**Background**
A university rehabilitation laboratory studies walking in people whose legs are paralysed. Today's walking aids need crutches, which occupy the arms and exclude wearers with weak shoulders. The laboratory needs a lower limb rehabilitation exoskeleton that carries the wearer and keeps its own balance. It will build five a year for its own trials and partner clinics.

**Goals**
- Carry a wearer of 80 kg, standing and walking slowly, hands free.
- Drive each of these motions, taken one at a time:
  - hip: 35° forward, 12° back, 35° outward, 25° inward, turning 25° out and 18° in
  - knee: 60° of bend
  - ankle: 30° toes up, 35° toes down, 15° of roll each way
- Reach 90°/s at every joint.
- Measure the ground's force and moment under each foot.
- Run for one hour at a mean 400 W from an on-board 48 V supply.
- Cost no more than about €90,000 in parts per machine.

**Constraints**
- Wearer: hip joints 200 mm apart, 440 mm from hip to knee, 400 mm from knee to ankle, ankle about 100 mm above the shoe's sole. At least 320 mm clear between the machine's legs at thigh and knee.
- Standing, it passes an 850 mm doorway.
- Mass without wearer: at most 105 kg.
- In a stumble the wearer may put full weight, 785 N, on the tip of one forearm support.
- The knee must never be forced back by more than 5°.
- Any stop must cut the motors and hold the joints without relying on software. Staff must be able to free the joints by hand while the machine hangs from its hoist.
- It hangs from the laboratory's 1 t shackle: jaw 17 mm, pin 11 mm.
- Foot straps are 38 mm webbing.
- Indoor use on dry, level floors.

The designer's answer:

**What one foot has to hold**

The hard case is standing on one foot. Adding up the links, I expect a machine of about 93 kg; with the wearer that makes 173 kg, or 1.70 kN. To stand on one foot, both legs lean 14° sideways and carry the pelvis over that foot. The stance hip then holds torso and wearer, 100 kg at 0.10 m, plus the other leg, 36 kg at about 0.45 m: 98 + 159 = 257 N m. At the ankle the weight stays within 70 mm of both axes, so 1.70 kN x 0.07 m = 119 N m. These two figures set two drive sizes. They also show that mass in the legs costs more than mass on the back.

**Where the hip axes can go**

The listed motions need six axes a leg. I let abduction and flexion cross inside the wearer's hip joint, 100 mm from the midline. Rotation can't pass there without a curved guide round the thigh, which would fill the space between the legs. I put it on a post 214 mm behind the flexion axis and 159 mm outside the hip joint. The price is that the machine's leg swings round that post and not round the hip: at 12° of rotation the two part by 2 x 267 x sin 6° = 56 mm. Slow walking needs little rotation, but the cuffs must allow for it. At the 25° asked for it's 2 x 267 x sin 12.5° = 116 mm, enough to injure a hip: a miss until the cuffs have slides, whose travel and guides must be worked out together with the hip's layout. Turned in by the 18° asked for, the thigh beam, whose inner face lies 75 mm inward of the post, comes within 159 x cos 18° - 214 x sin 18° - 75 = 10 mm of the hip joint's centre, where the thigh is: a miss. The hip's layout must give the thigh room before release, and the 257 N m and the doorway must then be checked again, as legs set further out add to both torque and width.

The post also carries the load's offset. On one foot, torso, wearer and the other leg put 1.33 kN on it: 1.33 kN x 0.214 m = 285 N m fore and aft, and 257 N m + 1.33 kN x 0.159 m = 468 N m sideways, together about 550 N m. One bearing would take that badly, so an arm above and a strap below hold the rotation drive between bearings 119 mm apart, at about 4.6 kN each.

**Getting torque to the knee and ankle**

Ankle motors at the ankle would be simplest, but would swing at the end of an 840 mm leg. I move both up. The pitch drive sits on the knee axis, bolted to the shank, and the roll drive sits behind the shank, 118 mm below the knee. Each has a 75 mm crank and a rod to the foot. The pitch rod's universal joint lies on the roll axis and the roll rod's on the pitch axis, so roll never moves the pitch rod, and pitch moves the roll rod only while the foot is rolled. At 40° the pitch crank's arm shrinks to 57 mm, and the 229 N m peak puts 4.0 kN in its rod; the roll rod sees 3.4 kN at 25°.

The knee drive can't share that axis. A large drive is 132 mm long from output face to cover, and outboard of the pitch drive it would bring the width to about 990 mm. It goes into the thigh, 180 mm below the hip, and works the shank through a 260 mm rod and equal cranks. The cranks point 45° forward and up, so over the whole bend they stay between 48° above and 25° below horizontal. The shortest arm is 69 mm, at 3° past straight, which gives 7.0 kN at the 484 N m peak. The output bearing sees this 16.5 mm off its rollers: 7.0 + 2 x 116/65 = 10.6 kN, against a catalogue static rating of 20.9 kN.

The roll rod also has to twist. It hangs by a steel collar on a greased bronze plate, with two disc springs taking out the play. In stance it pulls 119/0.075 = 1.6 kN.

**Twelve drives, two sizes**

Here the cost aim decides. A drive made to measure for each joint would save some weight, but I use two sizes only, with one rotor shaft, one set of rotor bearings and one driver board in all twelve. I buy bare strain wave sets, frameless motors and bearings, and make the housings.

With 160:1 and 0.7 efficiency, the 2.4 N m motor gives 269 N m and the 1.3 N m motor 146 N m. I rate them at 265 and 140 N m, the small one at its gear's mean limit. At 2,900 rpm the joints turn at 108°/s. A planetary gear would be cheaper, but its backlash would sit inside the balance loop.

Each rotor has a spring-applied brake, worth 400 or 192 N m at the joint. That holds the stance loads with the power off.

The screwed faces are to carry peak torque by friction. Sixteen M4 on a 102 mm circle give 16 x 5.6 kN x 0.15 x 0.051 m = 685 N m, but on the large output's 76 mm circle only 511 against 484: too close on an assumed friction, so that face needs dowels. The small drive's twelve M3 on 83 mm give only 246 N m against 229, so where the roll drive hangs by that face I add two dowels.

**Structure at five a year**

No mould pays at this volume. Links, housings and yokes are milled or turned from 7075-T6; hubs, shafts and pins are 42CrMo4. Sheet pieces are laser-cut and the backpack shell is printed in PA12. This asks for pockets with cutter radii and seats reachable from one or two sides. A milled inner beam and an 11 mm outer plate hold the thigh's drives from both ends. A single-sided beam would leave the covers free, and the hip's output bearing to take the sideways moment alone.

The forearm rails are 20 x 32 mm, but 26 mm thick in the rear leg, which the tip load twists with 785 N x 0.444 m = 349 N m. I estimate 274 MPa at its two 16 mm holes, a factor of 1.8 on yield, to be proof-loaded.

**Under the foot and on the back**

The wearer stands on the foot plate, so gauges in the rods would miss that weight. A flat six-axis sensor lies between two 9 mm plates instead, and all of it reaches out under the ankle joint so that the load can stand near the roll axis.

The backpack holds a 48 V, 10 Ah battery, the computer and the power board. Two stop buttons and the computer's watchdog act on two self-holding relays. Either relay cuts motor drive and brake current in hardware. A key takes away one of the two signals that each driver needs and, with the start button held, lifts the brakes; the motors stay dead.

One cable a leg runs from drive to drive through plugged tees, with a slack loop at each axis it crosses and clips that keep it clear of cranks and rods.

**Putting it together**

I build from the waist plate outward: abduction drives, links with rotation drives, hip brackets, thighs, shanks. The pitch drive goes on before the outer plate closes the thigh; knee rod, ankle and foot follow, then spine, electrics and back plate. Each driver board lies under a cover with four screws; where a drive is held from both ends, its strap or outer plate comes off first. The ankle pins are pressed in, so worn bushes mean pressing the joint apart.

**Against the brief**

- Wearer of 80 kg: standing on both feet, met: 0.85 kN at the foot's middle, 105 mm from the roll axis, takes 89 of the ankle's 140 N m; standing on one foot, to be tested; walking, missed until the cuffs have slides, as each step turns the swinging leg 12° outward and parts it from the hip by 56 mm, and then to be tested. On one foot abduction needs about 257 of 265 N m, which is less margin than my levers are sure to; a machine at the full 105 kg would use it up. So the controller reckons the winding's heat, and sets the other foot down before the driver would cut the current; until then it may draw on the 484 N m peak. This is to be tested with ballast, on a slack hoist line.
- Balance without hands: to be tested.
- Ranges: rotation missed with a wearer, outward for want of cuff slides and inward for want of room at the thigh as well; otherwise met with the other leg out of the way, at 40/15° hip flexion, 40/30° abduction, 30/22° rotation, 70° knee, 36/40° ankle pitch and 25/20° roll. They don't all combine: at 22° of inward rotation the hip may abduct only 6°, or its arm meets the back plate. The controller enforces this and keeps the legs apart; the hard stops don't. A fault there could crush the wearer's legs: a miss, until a separate monitor of the joint angles opens the stop relays in time. Still to be worked out are where it gets angles that a faulty driver can't falsify, and how far ahead of contact it trips: at 108°/s a leg swings on by 1.1°, or 16 mm at the ankle, in every 10 ms before the brakes bite. With a wearer, rotation waits for the cuffs and, inward, for that room.
- Speed: met, 108°/s against 90.
- Ground force: to be tested; the sole sensors are built to order.
- One hour at 400 W: met on paper, 400 of 480 Wh; a battery worn below 83% must be replaced.
- Wearer's sizes: met standing straight, at 200, 440 and 400 mm; the ankle axis is 103 mm above the foot plate. Clear width is 354 mm, between the forks of the knee rods, against 320. Leaning 14°, the foot shifts 105 x sin 14° = 25 mm along the wearer's leg, as the roll axis lies outside it: what takes that up must be worked out before release.
- Doorway: met, 726 mm over the knees against 850.
- Mass: met, under 105 kg. The specification says 84.8 kg, my tally about 93 kg; the first machine must be weighed.
- Stumble on one rail: to be tested.
- Knee: met, hard stop at 3° past straight against 5°; the 2° between are 2.4 mm at the rod, well above its play.
- Stop and release: the stop is to be tested; it needs no software. In mid-step the locked machine may topple, and how it's caught must be worked out. The release is missed: it lies behind the watchdog, and fails whenever the watchdog's contact is open: a dead computer would trap the wearer, and so would a tripped angle monitor. So the key must lead past the relays.
- Hoist: met, a 14 mm lug with a 17 mm hole for the 17 mm jaw and 11 mm pin, at 7 MPa under 1.7 kN.
- Foot straps: met, 40 mm slots for 38 mm webbing.
- Dry, level floors: the vented drives suit them; the rubber soles' grip is to be tested.
- Parts cost: not costed; quotes must be added up against €90,000 before release. Two drive sizes, bare gear sets and no tooling serve it.

The bearing and gear ratings must be checked against the makers' drawings before ordering.

The model that follows doesn't have these yet: cuff slides, room for the thigh, angle monitor, dowels at the large outputs, a key line past the relays, a take-up for the foot's 25 mm shift. I hold back its release until all six are in.

design.py (build123d, millimetres) builds the pieces and their assembly, and ends with product, the parts list, where each made piece names the folder of its shop programs. Part 1 of 5:

FILE: design.py
"""Self-balancing lower limb rehabilitation exoskeleton with twelve driven axes.

x runs to the wearer's left, y to the rear, z up. Sizes are those of the left leg; the right leg is its mirror image.
"""
import math
from collections import defaultdict, namedtuple
from functools import cache

from build123d import *

# ---------------------------------------------------------------- axes
ANKLE_Z, SHANK, THIGH = 136, 400, 440
KNEE_Z = ANKLE_Z + SHANK
HIP_Z = KNEE_Z + THIGH
ABDUCTION_X = 100
ROTATION_X, ROTATION_Y = 259, 214
ANKLE_X = 232
KNEE_DRIVE = 180                                # hip axis to knee module
KNEE_ROD = THIGH - KNEE_DRIVE
KNEE_THROW = 73                                 # crank pin and horn pin lie this far ahead of and above their axes
KNEE_CRANK = KNEE_THROW * math.sqrt(2)
KNEE_ROD_X = 191
ANKLE_CRANK = 75
ROLL_DRIVE = 118                                # knee axis to roll module
ROLL_Z = KNEE_Z - ROLL_DRIVE
# Each axis has its whole range with the other leg out of the way. The controller keeps the legs apart, and the hip arm off the back plate's wing:
# at 22, 15 and 8 of inward rotation it abducts the hip by no more than 6, 19 and 28.
RANGES = {"hip abduction": (-30, 40), "hip rotation": (-22, 30), "hip flexion": (-40, 15),
          "knee": (-3, 70), "ankle pitch": (-36, 40), "ankle roll": (-25, 20)}
OVERRUN, STOP_GAP = 1.5, 0.03                   # degrees from the end of a range to its stop, and the air that is left there
STOPS = {axis: (low - OVERRUN, high + OVERRUN) for axis, (low, high) in RANGES.items()} | {"knee": (RANGES["knee"][0], RANGES["knee"][1] + OVERRUN)}
STOP_PIN, STOP_PIN_L, STOP_SEAT, STOP_SLOT, STOP_BOSS, STOP_BOSS_END = 10, 24, 14, 11, 18, 10      # hardened pins at the three hip axes
ABDUCTION_STOP_R, ROTATION_STOP_R, FLEXION_STOP_R, STOP_EAR = 66.5, 54, 66, 16

# ---------------------------------------------------------------- fits and screws
LEAD_IN = 0.5                                   # chamfer at every seat, pilot and shaft end
PILOT_PLAY, GLUE_PLAY, SLIP, PRESS, TIGHT_PRESS = 0.04, 0.06, 0.08, 0.02, 0.04
# Every screw in metal is set with medium thread lock. Cap screws are of class 12.9; those at the gears are tightened to 2 (M3), 4.5 (M4), 18 (M6) and
# 44 N m (M8), so that friction alone carries the peak torque. The small gears' outputs and the roll gear's mount are dowelled as well, against a stop on one foot.
PITCH = {3: 0.5, 4: 0.7, 5: 0.8, 6: 1, 8: 1.25}
CLEARANCE = {3: 3.4, 4: 4.5, 5: 5.5, 6: 6.6, 8: 9}      # ISO 273, medium
CAP_HEAD = {3: 5.5, 4: 7, 5: 8.5, 6: 10, 8: 13}         # ISO 4762
COUNTERBORE = {3: 6.2, 4: 7.6, 5: 9.2, 6: 11, 8: 14.5}
KEY = {3: 2.5, 4: 3, 5: 4, 6: 5, 8: 6}
SUNK_HEAD = 2.24                                # ISO 10642: head over thread diameter

# ---------------------------------------------------------------- joint modules
# Strain wave component sets CSG-32-160-2A and CSG-25-160-2A: the circular spline with its pilot and holes; the cup, its length from the spline's rear, and its boss
GearSet = namedtuple("GearSet", "outside width pilot pcd hole cup length boss boss_t bore boss_pcd boss_screw")
CSG_32 = GearSet(outside=110, width=14, pilot=90, pcd=100, hole=5.5, cup=81, length=42, boss=52, boss_t=3.2, bore=26, boss_pcd=40, boss_screw=8)
CSG_25 = GearSet(outside=85, width=10, pilot=67, pcd=75, hole=4.5, cup=63.5, length=34, boss=40, boss_t=3, bore=20, boss_pcd=30, boss_screw=6)
FIX_COUNT, BOSS_COUNT, SPLINE_PILOT_H, WAVE_HUB = 16, 8, 3, 26
# The output runs in crossed rollers, CRBH 5013 A or 4010 A. The carrier's lip and a ring nut clamp the outer ring, the hub's collar and a washer the inner one
Output = namedtuple("Output", "bore outside width lip nut collar rim cup_room clamp_t screw_l")
LARGE_OUTPUT = Output(bore=50, outside=80, width=13, lip=74, nut=82, collar=57, rim=83, cup_room=86, clamp_t=7, screw_l=20)
SMALL_OUTPUT = Output(bore=40, outside=65, width=10, lip=60, nut=66, collar=46, rim=59, cup_room=66.4, clamp_t=5, screw_l=16)
LIP_T, NUT_T, NUT_PITCH, NUT_PIN, HUB_WASHER_T = 2, 3, 0.75, 3.2, 2
AIR, RUN_OUT = 0.5, 1.6                                            # between faces that must not touch; pitches of thread past a screw or nut
# z runs from the carrier's flange (0) to the rear cover. Both sizes share the stack behind the gear
Size = namedtuple("Size", "set bearing outside gear seat flange flange_t output tube pilot out_pcd out_count mount_pcd mount_count mount_screw "
                          "web wall stator rotor register room spigot brake")
LARGE = Size(CSG_32, LARGE_OUTPUT, outside=120, gear=92, seat=16, flange=112, flange_t=6, output=48, tube=45, pilot=46, out_pcd=76, out_count=16,
             mount_pcd=102, mount_count=FIX_COUNT, mount_screw=4, web=88, wall=91, stator=94, rotor=64, register=100, room=112, spigot=88, brake=60)
SMALL = Size(CSG_25, SMALL_OUTPUT, outside=94, gear=72, seat=14.5, flange=89, flange_t=5, output=36.5, tube=35, pilot=40, out_pcd=52, out_count=12,
             mount_pcd=83, mount_count=12, mount_screw=3, web=68, wall=67, stator=76, rotor=50, register=CSG_25.outside, room=88, spigot=68, brake=56)
RATIO, GEAR_REAR, WAVE_FRONT, PILOT_H, OUT_FLANGE_T, OUT_DEPTH, OUT_GRIP, OUT_BITE = 160, 17, 5, 3, 4.5, 7.5, 10, 4
# A large gear's screws go from the front through carrier and spline into the housing; a small gear's from the rear through spline and web into the carrier.
FIX_SCREW, FIX_HEAD, FIX_DEPTH, WEB_T = 4, -1.5, 9.5, 2
CARRIER_THREAD, CARRIER_CORE, HEAD_ROOM = 5.1, 6.5, 0.3
# The wave generator is rigid, and runs true to the spline's seat within 0.03. In a large housing the bores for the pressed shields (wall, register) are fine-bored
# in one set-up, probed on the web's bore; in a small one a single bore centres both spline and motor. Each shield has its bearing seat fine-bored.
GEAR_PLAY, RIM_PLAY = 0.01, 0.2                                    # at the seats that centre a gear, and at the rims that don't
# The pilots alone centre a gear. Its dowels have room in their holes, and end a slip of the screwed joint after 0.1 to 0.2 degree.
Dowels = namedtuple("Dowels", "d length pcd angle hole")           # a pair, pressed half into a small hub or carrier
OUTPUT_DOWELS, CASE_DOWELS, CUP_DOWELS = Dowels(4, 8, SMALL.out_pcd, 105, 4.1), Dowels(3, 10, SMALL.mount_pcd, 97.5, 3.15), Dowels(4, 10, 34, 90, 4.1)
BEARING_D, BEARING_OD, BEARING_W, BEARING_LIP = 25, 37, 7, 33      # 6805
SHAFT_COLLAR = 28.5                                                # bears on the inner rings only
# A module's second support: the bearing in its cover, the lip and the boss round that, and the collar of the stub axle
Support = namedtuple("Support", "kind bore outside width lip boss collar")
PITCH_SUPPORT = Support("Support", 45, 58, 7, 55, SMALL.spigot, 48)      # 6809
HIP_BEARING = (80, 96, 8)                                                # slim crossed rollers, full complement
HIP_SUPPORT = Support("Hip", *HIP_BEARING, 92, 104, 84)
STRAP_BEARING, TUBE_BEARING, SHAFT_SEAL = (40, 62, 12), (12, 18, 4), (24, 32, 4)      # 6908, 6701 and a lip seal
# The rotation axis takes the whole body's tilting moment. Its gear is bare of the crossed rollers: its hub runs in a double-row 3812, in a carrier of its own.
ROTATION_BEARING, HUB_FACE, HUB_PROUD = (60, 78, 14), 35, 0.2
CARRIER_FRONT = HUB_PROUD - HUB_FACE
CARRIER_SEAT = CARRIER_FRONT + ROTATION_BEARING[2]
CARRIER_D, CARRIER_RING_D, CARRIER_RING_T, CARRIER_RING_THREAD = 88.5, 90.5, 2.5, 8.5
FRONT_BEARING, REAR_BEARING, COVER_BEARING = 23.5, 42, 77          # the front one floats on a wave spring, the rear one is clamped both ways
CLAMP_D, CLAMP_PCD, CLAMP_LIP, CLAMP_NIP, CLAMP_GRIP = 50, 45, 1, 0.15, 2      # retainer of the rear bearing
FRONT_SHIELD_Z, FRONT_SHIELD_T, FRONT_BOSS = GEAR_REAR + 0.2, 2, 41
MOTOR_SEAT, STATOR_L, ROTOR_Z, ROTOR_L, ROTOR_BORE = 20, 23, 22.5, 17, 42
SHIELD_Z, SHIELD_T, WAVE_SPRING_T, WAVE_SPRING_FREE = 44, 6, 1, 2.5
REGISTER_Z, REGISTER_WALL, SHIELD_RELIEF = 40, 1.8, 0.3            # the rear shield's spigot seats on the register's floor
BRAKE_Z = SHIELD_Z + SHIELD_T
BRAKE_L, BRAKE_BORE, BRAKE_HUB, BRAKE_HUB_Z, BRAKE_SINK, BRAKE_EDGE, BRAKE_WALL = 12, 24, 36, 4, 1.5, 3.5, 7
STANDOFF_L, BOARD_D, BOARD_BORE, BOARD_PCD, BOARD_T = 16, 86, 17, 77, 1.6
BOARD_Z = BRAKE_Z + STANDOFF_L
BOARD_NOTCH, BOARD_NOTCH_W = -29, 38                               # the leads come up through it to the plugs on top
DRIVER_PORTS = {"motor": (4, 25.5), "supply": (4, -25.5), "brake": (-23, 6), "bus": (-23, -6.5)}
RING_D, RING_BORE, RING_T, RING_READ_R, CHIP_T, RING_GAP = 34, 22, 2, 13.5, 0.9, 0.5      # 32 pole pairs of 1.5 mm poles, for the iC-MU150
WAVE_BORE, SHAFT_BORE, SHAFT_END = 20, 15, BOARD_Z - CHIP_T - RING_GAP
ROTOR_RING_Z, OUTPUT_RING_Z, RING_HUB_L = SHAFT_END - RING_T, BOARD_Z + BOARD_T + CHIP_T + RING_GAP, 4.5
TUBE_STEP, TUBE_END = 58, OUTPUT_RING_Z + RING_T
TUBE_D, TUBE_WALL, TUBE_FLANGE_D, TUBE_FLANGE_T, TUBE_HUB_D, TUBE_HUB_L, TUBE_PCD = 14, 2, 37, 3, 18, 8, 26
COVER_Z, COVER_FLOOR, HOUSING_L, COVER_END, COVER_PCD = 72, 75, 80, 84, 66
SHIELD_SCREW_Z, COVER_SCREW_Z, SOCKET_Z, VENT_Z, SKIRT_HOLE_Z = 47, 75.5, 61, 68, -8
SHIELD_SCREW_ANGLES, COVER_SCREW_ANGLES, SIGHT_ANGLES, SIGHT_D = range(36, 360, 72), range(0, 360, 90), range(56, 360, 72), 2.5
SHIELD_THREAD, COVER_TAP, RING_THREAD = 8.5, 9, 6.5               # COVER_TAP: from the housing's outside
VENT_ANGLES, ROTATION_VENTS, PITCH_VENTS, SKIRT_ANGLES, VENT_D = (-46, -35, -24, 24, 35, 46), (-63, -48, -33), (-35, 67), (-47, -38), 4
SOCKET_ANGLE, SOCKET_D, SOCKET_L, SOCKET_PROUD = 180, 18, 11, 7
PLUG_D, PLUG_THREAD, PLUG_BARREL, PLUG_EXIT, PLUG_REACH = 21, 5, 16, 16, 24
MOTOR_LEAD, MOTOR_WINDOW, MOTOR_WINDOW_D = (-34, 10), (-32, 11), 13
STUB_COLLAR_T, STUB_PILOT, STUB_FLOAT, STUB_SHORT, STUB_PCD = 3, 2, 0.3, 0.2, 16
HIP_SKIRT, PITCH_SKIRT, ROTATION_SKIRT = 13, 24, 13
PITCH_CLOCK, ROTATION_CLOCK, ROLL_CLOCK = -60, -30, 30      # turn the plugs to the rear and clear of the links

# where the gear flanges lie, each along its own axis
ABDUCTION_AT, ROTATION_AT, THIGH_AT, PITCH_AT, ROLL_AT = 207, 990, 242, 271, 39

# ---------------------------------------------------------------- hip
LINK_Y, LINK_T, LINK_TIP_T, LINK_TOP, LINK_BOTTOM, LINK_END = 149, 37, 12, 24, 38, 235
LINK_LUG_X, LINK_HUB_D, LINK_HUB_L = 186, 102, 26
LINK_HOLES, KEY_HOLES = [(211 + 16 * i, z) for i in (-1, 0, 1) for z in (-12.5, 12.5)], [(203, 0), (219, 0)]
KEY_W, KEY_H, KEY_ROOT = 13, 5, 4.5                                 # on the link's tip, in a groove of the rotation housing's lug
LINK_ROW = (170, 25)
ROW_OF_THREE = (-8, 0, 8)
ARM_Z, ARM_T, ARM_W, ARM_DISC_D, ARM_DISC_T, ARM_L = 1004, 39, 74, 96, 26, 171
ARM_ROOM_D, ARM_ROOM_T, ARM_PAD_D = 91.5, 24, 65                    # round the rotation bearing's carrier
HIP_LUG_H, HIP_LUG_REAR, HIP_LUG_END, HIP_LUG_GRIP, HIP_LUG_THREAD = 56, 113, 42, 29, 17.5
HIP_LUG_HOLES = [(x, y) for x in (-17, 17) for y in (75, 102)]      # across from the rotation axis, behind the flexion axis
HIP_LUG_DOWELS, HIP_DOWEL, DOWEL_PLAY = [(0, 71), (0, 105)], (8, 20), 0.03
STRAP_Z, STRAP_T, STRAP_NOSE_W, STRAP_L, STRAP_POST = 892, 13, 58, 164, 150

# ---------------------------------------------------------------- thigh
THIGH_W, KNEE_BOSS_D = 100, 126
BEAM_IN, BEAM_MID, BEAM_OUT, BEAM_SET_BACK, BEAM_REAR = 184, 207, 228, 42, 52
CROWN_R, CROWN_REAR, CROWN_BLEND = 70, 53.5, 40      # arc over the rear of the beam's head, its least distance from the hip axis, and its blends
CRANK_ROOM_D, CRANK_ROOM_TOP = 112, 89
TONGUE_IN, TONGUE_OUT, TONGUE_D, BEAM_HEEL, TONGUE_STEP = 205, 221, 86, 54, 61
KNEE_BEARING = (40, 65, 10)                     # crossed rollers
RETAINER_PCD, RETAINER_T, RETAINER_NIP, KNEE_SHAFT_PCD, KNEE_COLLAR, KNEE_PILOT = 74, 3.5, 0.15, 28, 47, 3
PLATE_IN, PLATE_T, PLATE_STEP = 323, 11, 29
PLATE_STEP_TOP, PLATE_STEP_FOOT, PLATE_RING = 360, 383, 1           # the step, from the hip axis down
PLATE_ROWS, PLATE_ROW_Y, EDGE_ROWS = (71, 111, 251, 291, 311), 39, (60, 130, 245, 352)
BEAM_ROWS = (75, 311)
TRAY_ROW, TRAY_DROP, TRAY_T, TRAY_L, TRAY_W, TRAY_BEND = 344, 11, 3, 84, 90, 3
KNEE_HUB_D, EYE_D, CRANK_T, ANKLE_HUB_D = 90, 24, 10, 66
KNEE_EYE_D, KNEE_STOP = 26, (38, 56, 76)        # ramp and land along the crank's back
PITCH_HEEL = (19, 31)                           # land on the pitch crank's heel, behind the knee axis
PIN_D, PIN_HEAD, PIN_HEAD_T, PIN_CENTRE, EYE_BORE, FORK_W, FORK_SLOT = 12, 19, 2.5, 4, 14, 28, 10.4
ROD_W, ROD_DEPTH, ROD_FLUTE = 18, 24, 5

# ---------------------------------------------------------------- shank, ankle and foot
SHANK_W, SHANK_D, SHANK_TOP, SHANK_TAPER, SHANK_FOOT_W, SHANK_FOOT_D = 100, 68, 48, 171, 78, 42
CHEEK_D, CHEEK_OUT, CHEEK_POCKET, ROLL_WINDOW_W = 94, 204, 4.5, 24
PITCH_LUG_IN, PITCH_LUG_OUT, PITCH_LUG_L = 264, 292, 72
PITCH_LUG_ROWS, PITCH_LUG_SIDE, PITCH_LUG_FRONT = (55, 66), (-18, 0, 18), 273
BASE_TOP = 94
Yoke = namedtuple("Yoke", "height span gap width boss floor bore bush_flange flange_t holes screw")
ROD_YOKE = Yoke(ANKLE_Z - BASE_TOP, 50, 33, 28, 31, 10, 16, 23, 3.5, (27, 16), 4)
UPPER_YOKE = Yoke(55, 76, 52, 40, 40, 12, 22, 30, 1.5, (38, 22), 6)
LOWER_YOKE = UPPER_YOKE._replace(height=ANKLE_Z - BASE_TOP, floor=9, screw=5)
Trunnion = namedtuple("Trunnion", "bore press floor end screw screw_l")      # floor and end: from the middle of the cross
ROD_TRUNNION = Trunnion(12, 0.03, 7, ROD_YOKE.span / 2 - PIN_HEAD_T, 3, 22)
MAIN_TRUNNION = Trunnion(16, 0.04, 10, UPPER_YOKE.span / 2, 4, 35)
CROSS_PLAY, TRUNNION_PLAY = 0.1, 0.05
THRUST_T, THRUST_PLAY, BUSH_SHORT = 0.5, 0.3, 0.2      # a thrust washer lies between a cross and each ear, and the bush ends short of it
ROD_FLANGE = (42, 30, 10)
LINK_L, ROLL_FORK_L, SWIVEL_T, SWIVEL_D, SWIVEL_L = 47, 37, 7, 8, 12
# The roll rod hangs by a collar on the swivel's bronze plate. Two disc springs hold it there with 790 N; a harder push closes the gap under the plate
SWIVEL_COLLAR_D, SWIVEL_GAP, SWIVEL_ROOM, SWIVEL_HOLES = 20, 0.2, 11.5, (19, 19)
DISC_SPRING, DISC_SPRING_FREE, DISC_SPRING_H = (8.2, 16, 0.9), 1.25, 1.05      # DIN 2093 A 16
SOLE_T, FOOT_T, SENSOR_T = 3, 9, 12
FOOT_TOP = SOLE_T + 2 * FOOT_T + SENSOR_T
# the foot's own x runs forward from the ankle, its y outward
TOE, HEEL, FOOT_IN, FOOT_W = 190, -100, -170, 130
BASE_W, BASE_FRONT, BASE_REAR, BASE_ARM, BASE_ARM_W, BASE_ARM_T = 44, 104, -48, 93, 54, 19
FOOT_MID = FOOT_IN + FOOT_W / 2
SENSOR_INSET, SENSOR_X = 9, (TOE + HEEL) / 2
SENSOR_TOP = [(SENSOR_X + x, FOOT_MID + y) for x in (-107, -27, 100) for y in (-46, 46)]
SENSOR_BOTTOM = [(SENSOR_X + x, FOOT_MID + y) for x in (-115, 15, 115) for y in (-40, 40)]
BASE_HOLES = [(x, y) for x in (-40, 0, 44, 75) for y in (-7, 7)]
HEEL_TAB, HEEL_TAB_X, HEEL_TAB_HOLES = (8, 56, 31), -88, (-18, 18)
WEBBING_XS, WEBBING_Y, WEBBING_W, WEBBING_SLOT, WEBBING_GROOVE = (-30, 66), -50, 40, 8, 3   # instep and forefoot straps of 38 mm webbing

# ---------------------------------------------------------------- torso
WAIST_Y, WAIST_T, COLUMN_W = 187, 14, 76
SPINE_Y, SPINE_D, SPINE_W, SPINE_Z, SPINE_H, SPINE_WEB, SPINE_FLANGE, SPINE_FOOT = 175, 42, 100, 1100, 300, 12, 10, 14
# Lug for the shackle of a hoist or fall arrester (1 t: jaw 17, pin 11; up to 2 t: jaw 21, pin 16). The pin goes in from the side, behind the back plate
HOIST_Z, HOIST_D, HOIST_LUG_D, HOIST_LUG_T, HOIST_ROOT = 1450, 17, 34, 14, 1352
SPINE_BOLTS = [(x, y) for x in (-24, 24) for y in (193, 209)]
RACK_Y = SPINE_Y + SPINE_D
RACK_T, RACK_W, RACK_Z, RACK_TOP, RACK_CORNER = 5, 262, 1116, 1443, 24
RACK_WINDOWS = [(56, 117, 1355, 1405), (56, 93, 1264, 1308), (56, 93, 1131, 1153)]
RACK_ROWS = (1130, 1280, 1385)
BAR_L, BAR_D, BAR_H, BAR_ZS, BAR_SCREWS = 276, 25, 15, (1166, 1326), (-102, -68, 68, 102)
HANDLE_D, HANDLE_Y, HANDLE_X, HANDLE_REACH, HANDLE_BEND, HANDLE_SEAT = 8, 200, 172, 42, 12, 20
RAIL_Z, RAIL_H, RAIL_T, RAIL_X, RAIL_END, RAIL_BEND, RAIL_GAP = 1228, 32, 20, 217, -289, 42, 0.5
RAIL_ROOT_T = 26                                                    # the rear leg is twisted by the whole load on the rail
RAIL_HOLES, RAIL_HOLE_D, RAIL_SCREWS, RAIL_THREAD, RAIL_GROOVE = (87, 124), 16, (12, 30), 18, 3
PACK_W, PACK_D, PACK_Z, PACK_H, PACK_WALL, PACK_CORNER = 270, 130, 1103, 378, 3, 8
PACK_LUGS = [(x, z) for x in (-124, 124) for z in (1128, 1400)]
PACK_EXITS, PACK_EXIT_Y, PACK_EXIT_D = (-17, 17), ABDUCTION_AT + SOCKET_Z, 14
PANEL = {"Stop button": (305, 1400, 22), "Computer switch": (305, 1350, 16), "Charging socket": (318, 1290, 16),
         "Start button": (305, 1448, 16), "Release key": (260, 1448, 16)}                      # y, z and thread, on the left wall
RAIL_STOP_Y, RAIL_STOP_BOX, RAIL_STOP_HOLES, RAIL_CLIP_YS = -150, (44, 28, 26), (-28, 28), (-40, 90)     # inside the right rail
BACK_Y, BACK_Z, BACK_TILT, BACK_T = 131, 1221, 4.4, 4
BACK_FLAT, WING_R, WING_ANGLE, TAIL_AT, TAIL_R, TAIL_ANGLE = 66, 140, 20, -292, 54, 70
BACK_ROWS, RIB_X, RIB_T, RIB_ROWS = (-140, 0, 140), 34, 10, (1135, 1290, 1365)
POWER_BOARD, POWER_BOARD_AT, POWER_BOARD_HOLES, POWER_STANDOFF = (100, 82), (-68, 1310), (88, 70), 8
GUARD, GUARD_T = (100, 94), 1
# bought units on the rack: width, height and depth of the case, centre, spread of the screws in the ears
Unit = namedtuple("Unit", "w h d x z ears rows")
UNITS = {"Battery": Unit(190, 96, 92, 0, 1213, 204, (-30, 30)), "Computer": Unit(86, 70, 40, 0, 1392, 98, (28, -28)),
         "Contactor": Unit(40, 40, 52, 88, 1332, 54, (8,)), "Fuse holder": Unit(50, 18, 22, 18, 1336, 62, (4,)),
         "Converter": Unit(46, 36, 20, 18, 1296, 58, (0,)), "Inertial sensor": Unit(36, 30, 20, 0, 1140, 50, (0,))}
EAR_T, PANEL_NUT_T = 4, 3.5
POWER_PORTS = {"supply": (35, 12), "left leg": (14, 33), "right leg": (-14, 33), "return": (42, -6), "coil": (41, -20), "stop": (28, -35), "rail stop": (12, -35),
               "start": (-4, -35), "bus": (-26, -35), "key": (-41, -25)}
HARNESS_D, DROP_D, CLIP_ROW, CLIP_REACH = 8, 6, EDGE_ROWS[3], 11
SENSOR_LEAD_D, SENSOR_LEAD_Y, SENSOR_CLIP_Z, SENSOR_Z = 4, 76, 80, SOLE_T + FOOT_T + SENSOR_T / 2


# ================================================================ sketching and drilling aids
UP, DOWN = (0, 0, 1), (0, 0, -1)


def polar(r, angle):
    return r * math.cos(math.radians(angle)), r * math.sin(math.radians(angle))


def circle_of(pcd, count, start=0):
    return [polar(pcd / 2, start + 360 * k / count) for k in range(count)]


def grid_of(w, h):
    return [(x * w / 2, y * h / 2) for x in (-1, 1) for y in (-1, 1)]


def spot(point, out):
    """The place of a hole or screw; out is the way from which it is drilled."""
    return Plane(origin=point, z_dir=out).location


def spots(points, z, out=UP):
    return [spot((x, y, z), out) for x, y in points]


def radial(r, z, angles, clock=0):
    return [spot((*polar(r, a + clock), z), (*polar(1, a + clock), 0)) for a in angles]


def outline(*corners):
    """A closed figure through (x, y) or, with a rounded corner, (x, y, radius)."""
    with BuildSketch() as figure:
        with BuildLine():
            Polyline(*[c[:2] for c in corners], close=True)
        make_face()
        for x, y, *radius in corners:
            if radius:
                fillet(figure.vertices().sort_by_distance((x, y, 0))[0], radius[0])
    face = figure.sketch.face()
    return face if face.normal_at().Z > 0 else -face


def panel(x0, x1, y0, y1, radius=None):
    return outline(*[(x, y, radius) if radius else (x, y) for x, y in ((x0, y0), (x1, y0), (x1, y1), (x0, y1))])


def both_sides(*corners):
    """Corners of a figure that is symmetric about its x axis, from those of one side."""
    return [*corners, *[(x, -y, *r) for x, y, *r in reversed(corners) if y]]


def lever(hub, eye, length):
    """Two circles and their tangents, the eye at x = length."""
    angle = math.degrees(math.acos((hub - eye) / 2 / length))
    (hx, hy), (ex, ey) = polar(hub / 2, angle), polar(eye / 2, angle)
    with BuildSketch() as figure:
        with BuildLine():
            Line((hx, -hy), (length + ex, -ey))
            ThreePointArc((length + ex, -ey), (length + eye / 2, 0), (length + ex, ey))
            Line((length + ex, ey), (hx, hy))
            ThreePointArc((hx, hy), (-hub / 2, 0), (hx, -hy))
        make_face()
    return figure.sketch.face()


def tab(width, length):
    """A strip along x with a round end about the origin."""
    with BuildSketch() as figure:
        Circle(width / 2)
        Rectangle(length, width, align=(Align.MIN, Align.CENTER))
    return figure.sketch.face()


def disc(d, at=(0, 0)):
    return Pos(*at) * Face(Wire.make_circle(d / 2))


def stop_slot(r, axis):
    """The way of a stop pin, symmetric about x; the pin meets its ends at the stops of this axis."""
    low, high = STOPS[axis]
    half = (high - low) / 2 - math.degrees(((STOP_SLOT - STOP_PIN) / 2 - STOP_GAP) / r)
    with BuildSketch() as figure:
        SlotArc(Edge.make_three_point_arc(polar(r, -half), (r, 0), polar(r, half)), STOP_SLOT)
    return figure.sketch.face()


def slab(figure, start, end, mode=Mode.ADD, plane=Plane.XY):
    """Extrudes a figure from start to end along the plane's normal."""
    extrude(plane.offset(start) * figure, end - start, dir=plane.z_dir, mode=mode)


def cut(figure, start, end, plane=Plane.XY):
    slab(figure, start, end, Mode.SUBTRACT, plane)


SIDE = Plane(origin=(0, 0, 0), x_dir=(1, 0, 0), z_dir=(0, -1, 0))      # figures in (x, z)
END = Plane(origin=(0, 0, 0), x_dir=(0, 1, 0), z_dir=(1, 0, 0))        # figures in (y, z)


def section(*corners):
    """Half section of a round piece from (diameter, z) or, with a chamfer, (diameter, z, chamfer)."""
    points = [Vector(c[0] / 2, 0, c[1]) for c in corners]
    rim = []
    for k, (point, corner) in enumerate(zip(points, corners)):
        near = (points[k - 1], points[(k + 1) % len(points)])
        rim += [point + (n - point).normalized() * corner[2] for n in near] if len(corner) > 2 else [point]
    return Face(Wire.make_polygon(rim))


def turned(*corners):
    return Solid.revolve(section(*corners), 360, Axis.Z)


def drill(tool, places):
    add([place * tool for place in places], mode=Mode.SUBTRACT)


@cache
def plain(d, depth):
    return turned((0, 0), (d, 0), (d, -depth), (0, -depth))


@cache
def tapped(d, depth):
    """A blind thread, with three pitches of core hole under it."""
    core, floor = d - PITCH[d], -depth - 3 * PITCH[d]
    return turned((0, 0), (d, 0), (d, -depth), (core, -depth), (core, floor), (0, floor))


@cache
def counterbored(d, sink, grip):
    """Placed where the head bears."""
    return turned((0, sink), (COUNTERBORE[d], sink), (COUNTERBORE[d], 0), (CLEARANCE[d], 0), (CLEARANCE[d], -grip), (0, -grip))


@cache
def countersunk(d, depth, above=0):
    """Placed at the top of the head, which may lie under the surface."""
    top = SUNK_HEAD * d
    return turned((0, above), (top + 2 * above, above), (CLEARANCE[d], (CLEARANCE[d] - top) / 2), (CLEARANCE[d], -depth), (0, -depth))


@cache
def seat(d, depth, through=False):
    """A bore that fits, with its lead-in."""
    far = [(d, LEAD_IN - depth), (d + 2 * LEAD_IN, -depth)] if through else [(d, -depth)]
    return turned((0, 0), (d + 2 * LEAD_IN, 0), (d, -LEAD_IN), *far, (0, -depth))


def other_hand(piece):
    return mirror(piece, Plane.XZ)


# ================================================================ joint modules
def mount_holes(size):
    """Threads in the carrier's flange, for the link that carries it."""
    return circle_of(size.mount_pcd, size.mount_count)


def fix_holes(size):
    """Between those lie the screws through the circular spline."""
    return circle_of(size.set.pcd, FIX_COUNT, 180 / FIX_COUNT)


def boss_holes(size):
    return circle_of(size.set.boss_pcd, BOSS_COUNT, 180 / BOSS_COUNT)


def spline_face(size):
    return size.seat - size.set.width


def cup_face(size):
    return size.seat - size.set.length


def pilot_floor(size):
    return spline_face(size) - SPLINE_PILOT_H - HEAD_ROOM


def carrier_rear(size):
    return spline_face(size) - (WEB_T if size is SMALL else 0)


def bearing_levels(size):
    """Front and rear of the output bearing."""
    rear = cup_face(size) - HUB_WASHER_T
    return rear - size.bearing.width, rear


def output_holes(size):
    return circle_of(size.out_pcd, size.out_count)


def brake_holes(size):
    return circle_of(size.brake - 2 * BRAKE_EDGE, 3, 60)


def dowel_points(pair, turn=0):
    return [polar(pair.pcd / 2, turn + s * pair.angle) for s in (-1, 1)]


def dowel_hole(pair):
    """Diameter and depth of the hole that a gear's dowel slips into."""
    return pair.hole, pair.length / 2 + 1


def shield_screws(size, clock=0):
    return radial(size.outside / 2 - 0.2, SHIELD_SCREW_Z, SHIELD_SCREW_ANGLES, clock)


def cover_screws(size, clock=0):
    return radial(size.outside / 2 - 0.2, COVER_SCREW_Z, COVER_SCREW_ANGLES, clock)


def socket_hole(size, clock=0):
    return radial(size.outside / 2, SOCKET_Z, [SOCKET_ANGLE], clock)


BOARD_HOLES, CLAMP_HOLES = circle_of(BOARD_PCD, 4, 45), circle_of(CLAMP_PCD, 3)
TUBE_HOLES, STUB_HOLES, COVER_HOLES = circle_of(TUBE_PCD, 4), circle_of(STUB_PCD, 4), circle_of(COVER_PCD, 6, 30)
SKIRT_HOLES = radial(SMALL.outside / 2, SKIRT_HOLE_Z, SKIRT_ANGLES)
CASE_DOWEL_HOLES, CLAMP_SCREWS = spots(dowel_points(CASE_DOWELS), carrier_rear(SMALL)), spots(CLAMP_HOLES, SHIELD_Z + CLAMP_GRIP)
CARRIER_HOLES, CARRIER_SCREWS = (spots(mount_holes(SMALL), CARRIER_FRONT + z, DOWN) for z in (CLAMP_NIP, -CARRIER_RING_T))
CUP_DOWEL_POINTS = dowel_points(CUP_DOWELS, 45)


def housing_section(size, skirt=0):
    """Seats for shields, stator and cover from the rear. A large spline comes from the front; a small one from the rear, on to a web"""
    mouth = [(size.outside, -skirt), (size.flange + 2 * LEAD_IN, -skirt), (size.flange, LEAD_IN - skirt)]
    face, shoulder = spline_face(size), SHIELD_Z - SHIELD_RELIEF
    if size is LARGE:
        seats = [(size.flange, face + AIR), (size.set.outside, face + AIR, LEAD_IN), (size.set.outside, size.seat), (size.web, size.seat, LEAD_IN),
                 (size.web, FRONT_SHIELD_Z), (size.wall, FRONT_SHIELD_Z), (size.wall, MOTOR_SEAT, LEAD_IN),
                 (size.stator, MOTOR_SEAT), (size.stator, REGISTER_Z, LEAD_IN), (size.register, REGISTER_Z)]
    else:
        seats = [(size.flange, carrier_rear(size)), (size.web, carrier_rear(size), 0.3), (size.web, face), (size.register, face)]
    return [*mouth, *seats, (size.register, shoulder, LEAD_IN),
            (size.room, shoulder), (size.room, COVER_Z), (size.room + 1, COVER_Z), (size.room + 1, HOUSING_L, LEAD_IN), (size.outside, HOUSING_L)]


def housing_holes(size, clock=0, vents=VENT_ANGLES):
    """Holes for the gear's screws; radial screws, sight holes at the rear shield, socket and vents."""
    wall = (size.outside - size.room) / 2
    if size is LARGE:
        drill(tapped(FIX_SCREW, FIX_DEPTH), spots(fix_holes(size), size.seat, DOWN))
    else:
        drill(plain(CLEARANCE[FIX_SCREW], WEB_T), spots(fix_holes(size), carrier_rear(size), DOWN))
    drill(countersunk(3, wall + 1, 0.3), shield_screws(size, clock) + cover_screws(size, clock))
    drill(plain(SIGHT_D, wall + 1), radial(size.outside / 2, SHIELD_SCREW_Z, SIGHT_ANGLES, clock))
    drill(plain(SOCKET_D, wall + 2), socket_hole(size, clock))      # M18 x 1 for the harness socket
    drill(plain(VENT_D, wall + 1), radial(size.outside / 2, VENT_Z, vents))


def plain_housing(size):
    with BuildPart() as housing:
        revolve(section(*housing_section(size)), Axis.Z)
        housing_holes(size)
    return housing.part


def make_large_housing():
    return plain_housing(LARGE)


def make_roll_housing():
    return plain_housing(SMALL)


def lug_plan(size, corners, root):
    """A lug beside the barrel, blended into it."""
    with BuildSketch() as plan:
        Circle(size.outside / 2)
        add(outline(*corners))
        if roots := [v for v in plan.vertices() if any(math.dist((v.X, v.Y), r) < 8 for r in root)]:
            fillet(roots, 7)
    return plan.sketch


def bored_out(size, skirt):
    """Takes the barrel's inside out of a lug's plan again."""
    inside, mouth = housing_section(size, skirt)[1:-2], size.room + 1
    revolve(section((0, -skirt), *inside, (mouth, HOUSING_L - LEAD_IN), (mouth + 2 * LEAD_IN, HOUSING_L), (0, HOUSING_L)), Axis.Z, mode=Mode.SUBTRACT)


def hip_lug_spots(points, sign):
    return [spot((-y, sign * HIP_LUG_H / 2, ROTATION_X - THIGH_AT + x), (0, sign, 0)) for x, y in points]


FLEXION_PIN = polar(FLEXION_STOP_R, 90 + sum(STOPS["hip flexion"]) / 2)
ROTATION_PIN = polar(ROTATION_STOP_R, -sum(STOPS["hip rotation"]) / 2)


def stop_boss(size, at, skirt):
    """Beside the skirt, for a stop pin"""
    slab(joined(disc(size.outside), disc(STOP_BOSS, at), radius=6.5), -skirt, STOP_BOSS_END)
    drill(seat(STOP_PIN - PRESS, STOP_SEAT), spots([at], -skirt, DOWN))


def make_left_hip_housing():
    """Flexion module: the lug at its rear is clamped between hip arm and hip strap."""
    half = HIP_LUG_H / 2
    with BuildPart() as housing:
        slab(disc(LARGE.outside), -HIP_SKIRT, HOUSING_L)
        slab(lug_plan(LARGE, both_sides((0, half), (-HIP_LUG_REAR, half)), [(-53, half), (-53, -half)]), -HIP_SKIRT, HIP_LUG_END)
        stop_boss(LARGE, FLEXION_PIN, HIP_SKIRT)
        bored_out(LARGE, HIP_SKIRT)
        housing_holes(LARGE)
        for sign in (-1, 1):
            drill(tapped(8, HIP_LUG_THREAD), hip_lug_spots(HIP_LUG_HOLES, sign))
            drill(seat(HIP_DOWEL[0] - PRESS, HIP_DOWEL[1] / 2), hip_lug_spots(HIP_LUG_DOWELS, sign))
    return housing.part


def make_right_hip_housing():
    return other_hand(make_left_hip_housing())


ROTATION_LUG_FACE, ROTATION_LUG_Z = ROTATION_Y - LINK_Y - LINK_TIP_T, ROTATION_AT - HIP_Z
ROTATION_LUG_HOLES, KEY_GROOVE_HOLES = ([spot((face, ROTATION_X - x, ROTATION_LUG_Z + z), (1, 0, 0)) for x, z in points]
                                        for face, points in ((ROTATION_LUG_FACE, LINK_HOLES), (ROTATION_LUG_FACE - KEY_H - 0.3, KEY_HOLES)))
ROTATION_LUG_THREAD, KEY_GROOVE_THREAD = 12, 10.5


def make_left_rotation_housing():
    """Rotation module: the abduction link is keyed and screwed to the flat of its lug."""
    near, far, half, flare = ROTATION_X - LINK_END - 4, ROTATION_X - LINK_LUG_X, KEY_W / 2, KEY_ROOT + LEAD_IN
    with BuildPart() as housing:
        slab(disc(SMALL.outside), -ROTATION_SKIRT, HOUSING_L)
        corners = [(0, near), (ROTATION_LUG_FACE, near), (ROTATION_LUG_FACE, far), (33, far), (0, 40)]
        slab(lug_plan(SMALL, corners, [(42, near), (6, 46)]), ROTATION_LUG_Z - LINK_TOP, ROTATION_LUG_Z + LINK_TOP)
        groove = outline(*both_sides((near - 6, half), (far - flare, half), (far + 1, half + flare + 1)))
        cut(Pos(0, ROTATION_LUG_Z) * groove, ROTATION_LUG_FACE - KEY_H - 0.3, ROTATION_LUG_FACE, END)
        stop_boss(SMALL, ROTATION_PIN, ROTATION_SKIRT)
        bored_out(SMALL, ROTATION_SKIRT)
        housing_holes(SMALL, ROTATION_CLOCK, ROTATION_VENTS)
        drill(plain(VENT_D, 3), SKIRT_HOLES)
        drill(tapped(6, ROTATION_LUG_THREAD), ROTATION_LUG_HOLES)
        drill(tapped(6, KEY_GROOVE_THREAD), KEY_GROOVE_HOLES)
    return housing.part


def make_right_rotation_housing():
    return other_hand(make_left_rotation_housing())


PITCH_SIDE_SCREWS = [spot((x, y, PITCH_LUG_OUT - PITCH_AT - 5), UP) for x in PITCH_LUG_SIDE for y in PITCH_LUG_ROWS]
PITCH_END_SCREWS = [spot((s * (SMALL.outside / 2 - 4.5), y, PITCH_LUG_FRONT - PITCH_AT), (s, 0, 0)) for s in (-1, 1) for y in PITCH_LUG_ROWS]


def make_left_pitch_housing():
    """Ankle pitch module: its lug wraps round the top of the shank."""
    half, notch = SMALL.outside / 2, SHANK_D / 2 + 0.05
    with BuildPart() as housing:
        slab(disc(SMALL.outside), -PITCH_SKIRT, HOUSING_L)
        slab(panel(-half, half, 0, PITCH_LUG_L), PITCH_LUG_IN - PITCH_AT, PITCH_LUG_OUT - PITCH_AT)
        bored_out(SMALL, PITCH_SKIRT)
        cut(panel(-notch, notch, SHANK_TOP, 90, 4.5), PITCH_LUG_IN - PITCH_AT, ANKLE_X + SHANK_W / 2 - PITCH_AT)
        housing_holes(SMALL, PITCH_CLOCK, PITCH_VENTS)
        drill(plain(VENT_D, 3), SKIRT_HOLES)
        drill(counterbored(5, 5, 5), PITCH_SIDE_SCREWS)
        drill(counterbored(4, 4.5, 9), PITCH_END_SCREWS)
    return housing.part


def make_right_pitch_housing():
    return other_hand(make_left_pitch_housing())


def head_groove(size):
    """Inner and outer diameter and floor of the groove in a small front shield that clears the heads of the spline's screws."""
    return size.wall, size.set.pcd + COUNTERBORE[FIX_SCREW], size.seat + FIX_SCREW + HEAD_ROOM


def register_bore(size):
    return size.register - 2 * REGISTER_WALL


def front_shield_section(size):
    """The small one is a cup that holds the stator, stands on the circular spline, and is pressed into the rear shield's spigot."""
    (_, seal, width), end = SHAFT_SEAL, FRONT_BEARING + BEARING_W
    wall, floor = FRONT_SHIELD_Z + width, FRONT_BEARING - WAVE_SPRING_T
    if size is LARGE:
        rim, back = size.wall + TIGHT_PRESS, FRONT_SHIELD_Z + FRONT_SHIELD_T
        outer = [(rim, FRONT_SHIELD_Z, 0.3), (rim, back), (FRONT_BOSS, back)]
    else:
        rim, neck, mouth, (hub, skirt, heads) = size.register - GEAR_PLAY, register_bore(size) + TIGHT_PRESS, SHIELD_Z - AIR, head_groove(size)
        outer = [(hub, FRONT_SHIELD_Z), (hub, heads), (skirt, heads), (skirt, size.seat), (rim, size.seat, 0.3), (rim, REGISTER_Z), (neck, REGISTER_Z),
                 (neck, mouth, 0.3), (size.stator, mouth, LEAD_IN), (size.stator, MOTOR_SEAT), (FRONT_BOSS, MOTOR_SEAT)]
    return [(seal, FRONT_SHIELD_Z, LEAD_IN), *outer, (FRONT_BOSS, end), (BEARING_OD, end, LEAD_IN),
            (BEARING_OD, floor), (SHAFT_COLLAR, floor), (SHAFT_COLLAR, wall), (seal, wall)]


def front_shield(size):
    """Its seal keeps the gear's grease out of the motor; the rotor's front bearing slides in it, on the wave spring"""
    with BuildPart() as piece:
        revolve(section(*front_shield_section(size)), Axis.Z)
    return piece.part


def make_large_front_shield():
    return front_shield(LARGE)


def make_small_front_shield():
    return front_shield(SMALL)


def shield_section(size):
    """The large one's spigot is pressed into the housing, the small one's over the front shield."""
    rim, inside, floor = size.room - RIM_PLAY, register_bore(size), REAR_BEARING + BEARING_W
    spigot, mouth = (size.register + TIGHT_PRESS, (inside, REGISTER_Z)) if size is LARGE else (size.register - RIM_PLAY, (inside, REGISTER_Z, 0.3))
    return [mouth, (inside, SHIELD_Z), (BEARING_OD, SHIELD_Z, LEAD_IN), (BEARING_OD, floor), (BEARING_LIP, floor),
            (BEARING_LIP, BRAKE_Z), (rim, BRAKE_Z), (rim, SHIELD_Z, LEAD_IN), (spigot, SHIELD_Z), (spigot, REGISTER_Z, LEAD_IN)]


def shield(size):
    """Carries the rotor's fixed bearing, the brake and the driver; it is drawn out by the standoffs' threads"""
    with BuildPart() as piece:
        revolve(section(*shield_section(size)), Axis.Z)
        drill(plain(3, SHIELD_T), spots(BOARD_HOLES + brake_holes(size), BRAKE_Z))
        drill(counterbored(3, SHIELD_T - CLAMP_GRIP, CLAMP_GRIP), CLAMP_SCREWS)
        drill(plain(MOTOR_WINDOW_D, SHIELD_T), spots([MOTOR_WINDOW], BRAKE_Z))      # the motor's lead goes through with its plug on
        drill(tapped(3, SHIELD_THREAD), radial(size.room / 2, SHIELD_SCREW_Z, SHIELD_SCREW_ANGLES))
    return piece.part


def make_large_shield():
    return shield(LARGE)


def make_small_shield():
    return shield(SMALL)

CLAMP_FRONT, CLAMP_REAR = REAR_BEARING - CLAMP_LIP, SHIELD_Z - CLAMP_NIP


def bearing_retainer_section():
    bore = BEARING_OD + RIM_PLAY
    return [(BEARING_LIP, CLAMP_FRONT), (CLAMP_D, CLAMP_FRONT, 0.3), (CLAMP_D, CLAMP_REAR), (bore, CLAMP_REAR, 0.3), (bore, REAR_BEARING), (BEARING_LIP, REAR_BEARING)]


def make_bearing_retainer():
    """Clamps the outer ring of the rotor's rear bearing against the shield's lip"""
    with BuildPart() as retainer:
        revolve(section(*bearing_retainer_section()), Axis.Z)
        drill(plain(3, CLAMP_REAR - CLAMP_FRONT), spots(CLAMP_HOLES, CLAMP_REAR))
    return retainer.part


def bearing_spacer_section():
    bore, front, rear = BEARING_D + 0.1, REAR_BEARING + BEARING_W, BRAKE_Z + BRAKE_HUB_Z
    return [(bore, front), (SHAFT_COLLAR, front), (SHAFT_COLLAR, rear), (bore, rear, 0.3)]


def make_bearing_spacer():
    """The brake's hub is pressed home on it, and so clamps the rear bearing's inner ring against the shaft's collar"""
    with BuildPart() as spacer:
        revolve(section(*bearing_spacer_section()), Axis.Z)
    return spacer.part


def cover_section(size, journal=False, support=PITCH_SUPPORT):
    rim, spigot, inside = size.room + 1 - (PRESS if journal else SLIP), max(size.spigot, support.boss) - PILOT_PLAY, size.room - 17
    bore, rear = support.outside - PRESS, COVER_BEARING + support.width
    pin, end = STRAP_BEARING[0] - 0.02, ROTATION_AT - STRAP_Z - STRAP_T + STRAP_BEARING[2]
    middle = [(0, end), (pin, end, LEAD_IN), (pin, COVER_END)] if journal else [
        (0, COVER_BEARING - 0.5), (support.lip, COVER_BEARING - 0.5), (support.lip, COVER_BEARING, 0.3), (bore, COVER_BEARING), (bore, rear, LEAD_IN)]
    return [(rim, COVER_Z, LEAD_IN), (inside, COVER_Z), (inside, COVER_FLOOR), (0, COVER_FLOOR), *middle, (spigot, rear, LEAD_IN), (spigot, HOUSING_L), (rim, HOUSING_L)]


def cover_thread(size):
    return COVER_TAP - (size.outside - size.room - 1) / 2


def cover(size, journal=False, support=PITCH_SUPPORT):
    """Closes the module; where that has a second support, the recess or the journal takes its bearing"""
    with BuildPart() as piece:
        revolve(section(*cover_section(size, journal, support)), Axis.Z)
        drill(tapped(3, cover_thread(size)), radial((size.room + 1) / 2, COVER_SCREW_Z, COVER_SCREW_ANGLES))
        if size is LARGE and support is not HIP_SUPPORT:
            drill(plain(4, COVER_END - COVER_FLOOR), spots(COVER_HOLES, COVER_END))
    return piece.part


def make_large_cover():
    return cover(LARGE)


def make_small_cover():
    return cover(SMALL)


def make_hip_cover():
    return cover(LARGE, support=HIP_SUPPORT)


def make_rotation_cover():
    return cover(SMALL, journal=True)


SHAFT_SEATS = (WAVE_BORE + TIGHT_PRESS, SHAFT_SEAL[0], BEARING_D + 0.01, BRAKE_BORE + TIGHT_PRESS, RING_BORE + PRESS)      # ground


def rotor_shaft_section():
    (wave, land, journal, hub, ring), rotor, inner = SHAFT_SEATS, ROTOR_BORE - GLUE_PLAY, TUBE_BEARING[1] + GLUE_PLAY
    collar, rotor_end, rear, floor = FRONT_BEARING + BEARING_W, ROTOR_Z + ROTOR_L, BRAKE_Z + BRAKE_HUB_Z - 2, SHAFT_END - TUBE_BEARING[2]
    return [(SHAFT_BORE, WAVE_FRONT), (wave, WAVE_FRONT, LEAD_IN), (wave, GEAR_REAR - 1), (land, GEAR_REAR - 1, LEAD_IN), (land, FRONT_BEARING - 1),
            (journal, FRONT_BEARING), (journal, collar), (SHAFT_COLLAR, collar), (SHAFT_COLLAR, collar + 1), (rotor, collar + 1, 0.3), (rotor, rotor_end),
            (ROTOR_BORE + 3, rotor_end), (ROTOR_BORE + 3, rotor_end + 1), (SHAFT_COLLAR, rotor_end + 1), (SHAFT_COLLAR, REAR_BEARING), (journal, REAR_BEARING),
            (journal, rear), (hub, rear + 1), (hub, ROTOR_RING_Z, 0.3), (ring, ROTOR_RING_Z), (ring, SHAFT_END, 0.3), (inner, SHAFT_END, 0.3), (inner, floor), (SHAFT_BORE, floor)]


def make_rotor_shaft():
    """Hollow; seats for wave generator, seal, bearings, rotor, brake hub, encoder ring and the encoder tube's bearing"""
    with BuildPart() as shaft:
        revolve(section(*rotor_shaft_section()), Axis.Z)
    return shaft.part


def tube_flange_section():
    hub, bore, inside = TUBE_HUB_D - PILOT_PLAY, TUBE_D + 0.1, TUBE_D - 2 * TUBE_WALL
    return [(inside, -TUBE_FLANGE_T), (TUBE_FLANGE_D, -TUBE_FLANGE_T, 0.3), (TUBE_FLANGE_D, 0), (hub, 0), (hub, TUBE_HUB_L, LEAD_IN),
            (bore, TUBE_HUB_L, LEAD_IN), (bore, 0), (inside, 0)]


def make_tube_flange():
    """Ties the encoder tube to the gear's output."""
    with BuildPart() as flange:
        revolve(section(*tube_flange_section()), Axis.Z)
        drill(countersunk(3, TUBE_FLANGE_T), spots(TUBE_HOLES, -TUBE_FLANGE_T, DOWN))
    return flange.part


def tube_bore_depth(size):
    return size.tube + TUBE_STEP - 8


def encoder_tube_section(size):
    bore, depth, pin, face = TUBE_D - 2 * TUBE_WALL, tube_bore_depth(size), TUBE_BEARING[0] - 0.02, size.tube
    return [(bore, 0), (TUBE_D, 0, LEAD_IN), (TUBE_D, face + TUBE_STEP), (pin, face + TUBE_STEP), (pin, face + TUBE_END, LEAD_IN), (0, face + TUBE_END), (0, depth), (bore, depth)]


def encoder_tube(size):
    """Carries the output's angle through the rotor; it runs in a bearing there, and its end sets the ring's gap"""
    with BuildPart() as tube:
        revolve(section(*encoder_tube_section(size)), Axis.Z)
        drill(tapped(3, RING_THREAD), spots([(0, 0)], size.tube + TUBE_END))
    return tube.part


def make_large_encoder_tube():
    return encoder_tube(LARGE)


def make_small_encoder_tube():
    return encoder_tube(SMALL)


def stub_length(support):
    return STUB_COLLAR_T + support.width - STUB_SHORT


def stub_axle_section(support):
    journal, collar, step, end = support.bore - 0.03, support.collar - PILOT_PLAY, STUB_COLLAR_T - STUB_FLOAT, stub_length(support)
    return [(0, 0), (collar, 0, LEAD_IN), (collar, step), (journal, step), (journal, end, LEAD_IN), (0, end)]


def stub_axle(support):
    """Second support of a module: it floats in the cover's bearing"""
    with BuildPart() as axle:
        revolve(section(*stub_axle_section(support)), Axis.Z)
        drill(plain(3, stub_length(support)), spots(STUB_HOLES, 0, DOWN))
    return axle.part


def make_stub_axle():
    return stub_axle(PITCH_SUPPORT)


def make_hip_axle():
    return stub_axle(HIP_SUPPORT)


def nut_thread(size):
    """Where the ring nut's thread starts and ends in the carrier."""
    rear = bearing_levels(size)[1]
    return rear + NUT_T, rear - AIR


def output_carrier_section(size):
    bearing, front, back, (start, end) = size.bearing, bearing_levels(size)[0], carrier_rear(size), nut_thread(size)
    body, core, nose, floor = size.gear - PILOT_PLAY, bearing.nut - NUT_PITCH, front - LIP_T, pilot_floor(size)
    flange, mouth = (size.flange - RIM_PLAY, size.set.pilot) if size is LARGE else (size.flange - GEAR_PLAY, size.web)
    run_out = end - RUN_OUT * NUT_PITCH
    return [(bearing.lip, nose), (body, nose, LEAD_IN), (body, -size.flange_t), (flange, -size.flange_t), (flange, back, LEAD_IN), (mouth, back, LEAD_IN),
            (mouth, floor), (bearing.cup_room, floor), (bearing.cup_room, start), (bearing.nut, start), (bearing.nut, end), (core, end), (core, run_out),
            (bearing.outside, run_out - LEAD_IN), (bearing.outside, front), (bearing.lip, front)]


def output_carrier(size):
    """Front part of the housing: holds the output bearing ahead of the cup. The large one centres on the spline's pilot, the small one in the housing"""
    back = carrier_rear(size)
    with BuildPart() as carrier:
        revolve(section(*output_carrier_section(size)), Axis.Z)
        drill(plain(size.mount_screw, back + size.flange_t), spots(mount_holes(size), back))
        if size is LARGE:
            drill(counterbored(FIX_SCREW, size.flange_t + FIX_HEAD, back - FIX_HEAD), spots(fix_holes(size), FIX_HEAD, DOWN))
        else:
            drill(plain(FIX_SCREW - PITCH[FIX_SCREW], CARRIER_CORE), spots(fix_holes(size), back))
            drill(plain(FIX_SCREW, CARRIER_THREAD), spots(fix_holes(size), back))
            drill(plain(CASE_DOWELS.d - PRESS, back + size.flange_t), CASE_DOWEL_HOLES)
    return carrier.part


def make_large_carrier():
    return output_carrier(LARGE)


def make_small_carrier():
    return output_carrier(SMALL)


def ring_nut_section(size):
    bore, lip, outside = size.bearing.collar + 2, size.bearing.lip, size.bearing.nut
    return [(bore, AIR), (lip, AIR), (lip, 0), (outside, 0, 0.3), (outside, NUT_T), (bore, NUT_T)]


def spanner_holes(size):
    return spots(circle_of((size.bearing.collar + size.bearing.lip) / 2 + 1, 4), NUT_T)


def ring_nut(size):
    """Clamps the output bearing's outer ring against the carrier's lip; set with a pin spanner and thread lock"""
    with BuildPart() as nut:
        revolve(section(*ring_nut_section(size)), Axis.Z)
        drill(plain(NUT_PIN, NUT_T), spanner_holes(size))
    return nut.part


def make_large_ring_nut():
    return ring_nut(LARGE)


def make_small_ring_nut():
    return ring_nut(SMALL)


def output_level(size, bare):
    return -HUB_FACE if bare else -size.output


def hub_rear(size, bare):
    return cup_face(size) if bare else bearing_levels(size)[1]


def hub_journal(size, bare):
    return (ROTATION_BEARING[0] if bare else size.bearing.bore) + 0.01      # k5, ground


def boss_head(size):
    """Where the heads of the cup's screws bear."""
    return cup_face(size) + size.set.boss_t + size.bearing.clamp_t


def boss_thread(size, bare):
    return hub_rear(size, bare) - boss_head(size) + size.bearing.screw_l + RUN_OUT * PITCH[size.set.boss_screw]


def hub_section(size, bare=False):
    face, rear, journal, bearing = output_level(size, bare), hub_rear(size, bare), hub_journal(size, bare), size.bearing
    pilot, recess, end, step = size.pilot - PILOT_PLAY, TUBE_FLANGE_D + 2 * RIM_PLAY, face - PILOT_H, TUBE_HUB_L + AIR - size.tube
    spigot, top = size.set.bore - GEAR_PLAY, boss_head(size) - bearing.clamp_t / 2      # centres washer, cup and clamp
    if bare:
        body = [(journal, face, LEAD_IN), (journal, CARRIER_SEAT), (size.set.cup, CARRIER_SEAT), (size.set.cup, rear)]
    else:
        front, back, neck = bearing_levels(size)[0], face + OUT_FLANGE_T, bearing.lip - 2 * AIR
        through_lip = [(neck, back), (neck, front - AIR)] if neck < bearing.rim else []
        body = [(bearing.rim, face, 0.3), (bearing.rim, back), *through_lip, (bearing.collar, front - AIR), (bearing.collar, front), (journal, front), (journal, rear, LEAD_IN)]
    return [(TUBE_HUB_D, -size.tube, LEAD_IN), (recess, -size.tube), (recess, end), (pilot, end, LEAD_IN), (pilot, face), *body,
            (spigot, rear), (spigot, top, LEAD_IN), (SHAFT_BORE, top), (SHAFT_BORE, step), (TUBE_HUB_D, step)]


def output_hub(size, bare=False):
    """From the cup through the output bearing to the link. Its journal is faced to the measured crossed roller ring, which stands 0.02 proud"""
    face, rear = output_level(size, bare), hub_rear(size, bare)
    with BuildPart() as hub:
        revolve(section(*hub_section(size, bare)), Axis.Z)
        drill(tapped(4, OUT_DEPTH) if bare else plain(4, OUT_FLANGE_T), spots(output_holes(size), face, DOWN))
        drill(tapped(3, RING_THREAD), spots(TUBE_HOLES, -size.tube, DOWN))
        drill(tapped(size.set.boss_screw, boss_thread(size, bare)), spots(boss_holes(size), rear))
        if size is SMALL:
            drill(plain(OUTPUT_DOWELS.d - PRESS, dowel_hole(OUTPUT_DOWELS)[1]), spots(dowel_points(OUTPUT_DOWELS), face, DOWN))
            drill(plain(CUP_DOWELS.d - PRESS, dowel_hole(CUP_DOWELS)[1]), spots(CUP_DOWEL_POINTS, rear))
    return hub.part


def make_large_hub():
    return output_hub(LARGE)


def make_small_hub():
    return output_hub(SMALL)


def make_rotation_hub():
    return output_hub(SMALL, bare=True)


def boss_pattern(size, top, depth):
    """Holes for the cup's screws and dowels."""
    drill(plain(CLEARANCE[size.set.boss_screw], depth), spots(boss_holes(size), top))
    if size is SMALL:
        drill(plain(CUP_DOWELS.hole, depth), spots(CUP_DOWEL_POINTS, top))


def hub_washer_section(size):
    bore = size.set.bore + RIM_PLAY
    return [(bore, 0, 0.3), (size.bearing.collar, 0), (size.bearing.collar, HUB_WASHER_T), (bore, HUB_WASHER_T)]


def hub_washer(size):
    """Between hub and cup; its rim holds the output bearing's inner ring"""
    with BuildPart() as washer:
        revolve(section(*hub_washer_section(size)), Axis.Z)
        boss_pattern(size, HUB_WASHER_T, HUB_WASHER_T)
    return washer.part


def make_large_hub_washer():
    return hub_washer(LARGE)


def make_small_hub_washer():
    return hub_washer(SMALL)


def cup_clamp_section(size):
    bore, outside, thick = size.set.bore + RIM_PLAY, size.set.boss + 2, size.bearing.clamp_t
    return [(bore, 0, 0.3), (outside, 0, 1), (outside, thick), (bore, thick)]


def cup_clamp(size):
    """Spreads the screws' load over the cup's boss; its chamfer keeps it off the diaphragm"""
    with BuildPart() as clamp:
        revolve(section(*cup_clamp_section(size)), Axis.Z)
        boss_pattern(size, size.bearing.clamp_t, size.bearing.clamp_t)
    return clamp.part


def make_large_cup_clamp():
    return cup_clamp(LARGE)


def make_small_cup_clamp():
    return cup_clamp(SMALL)
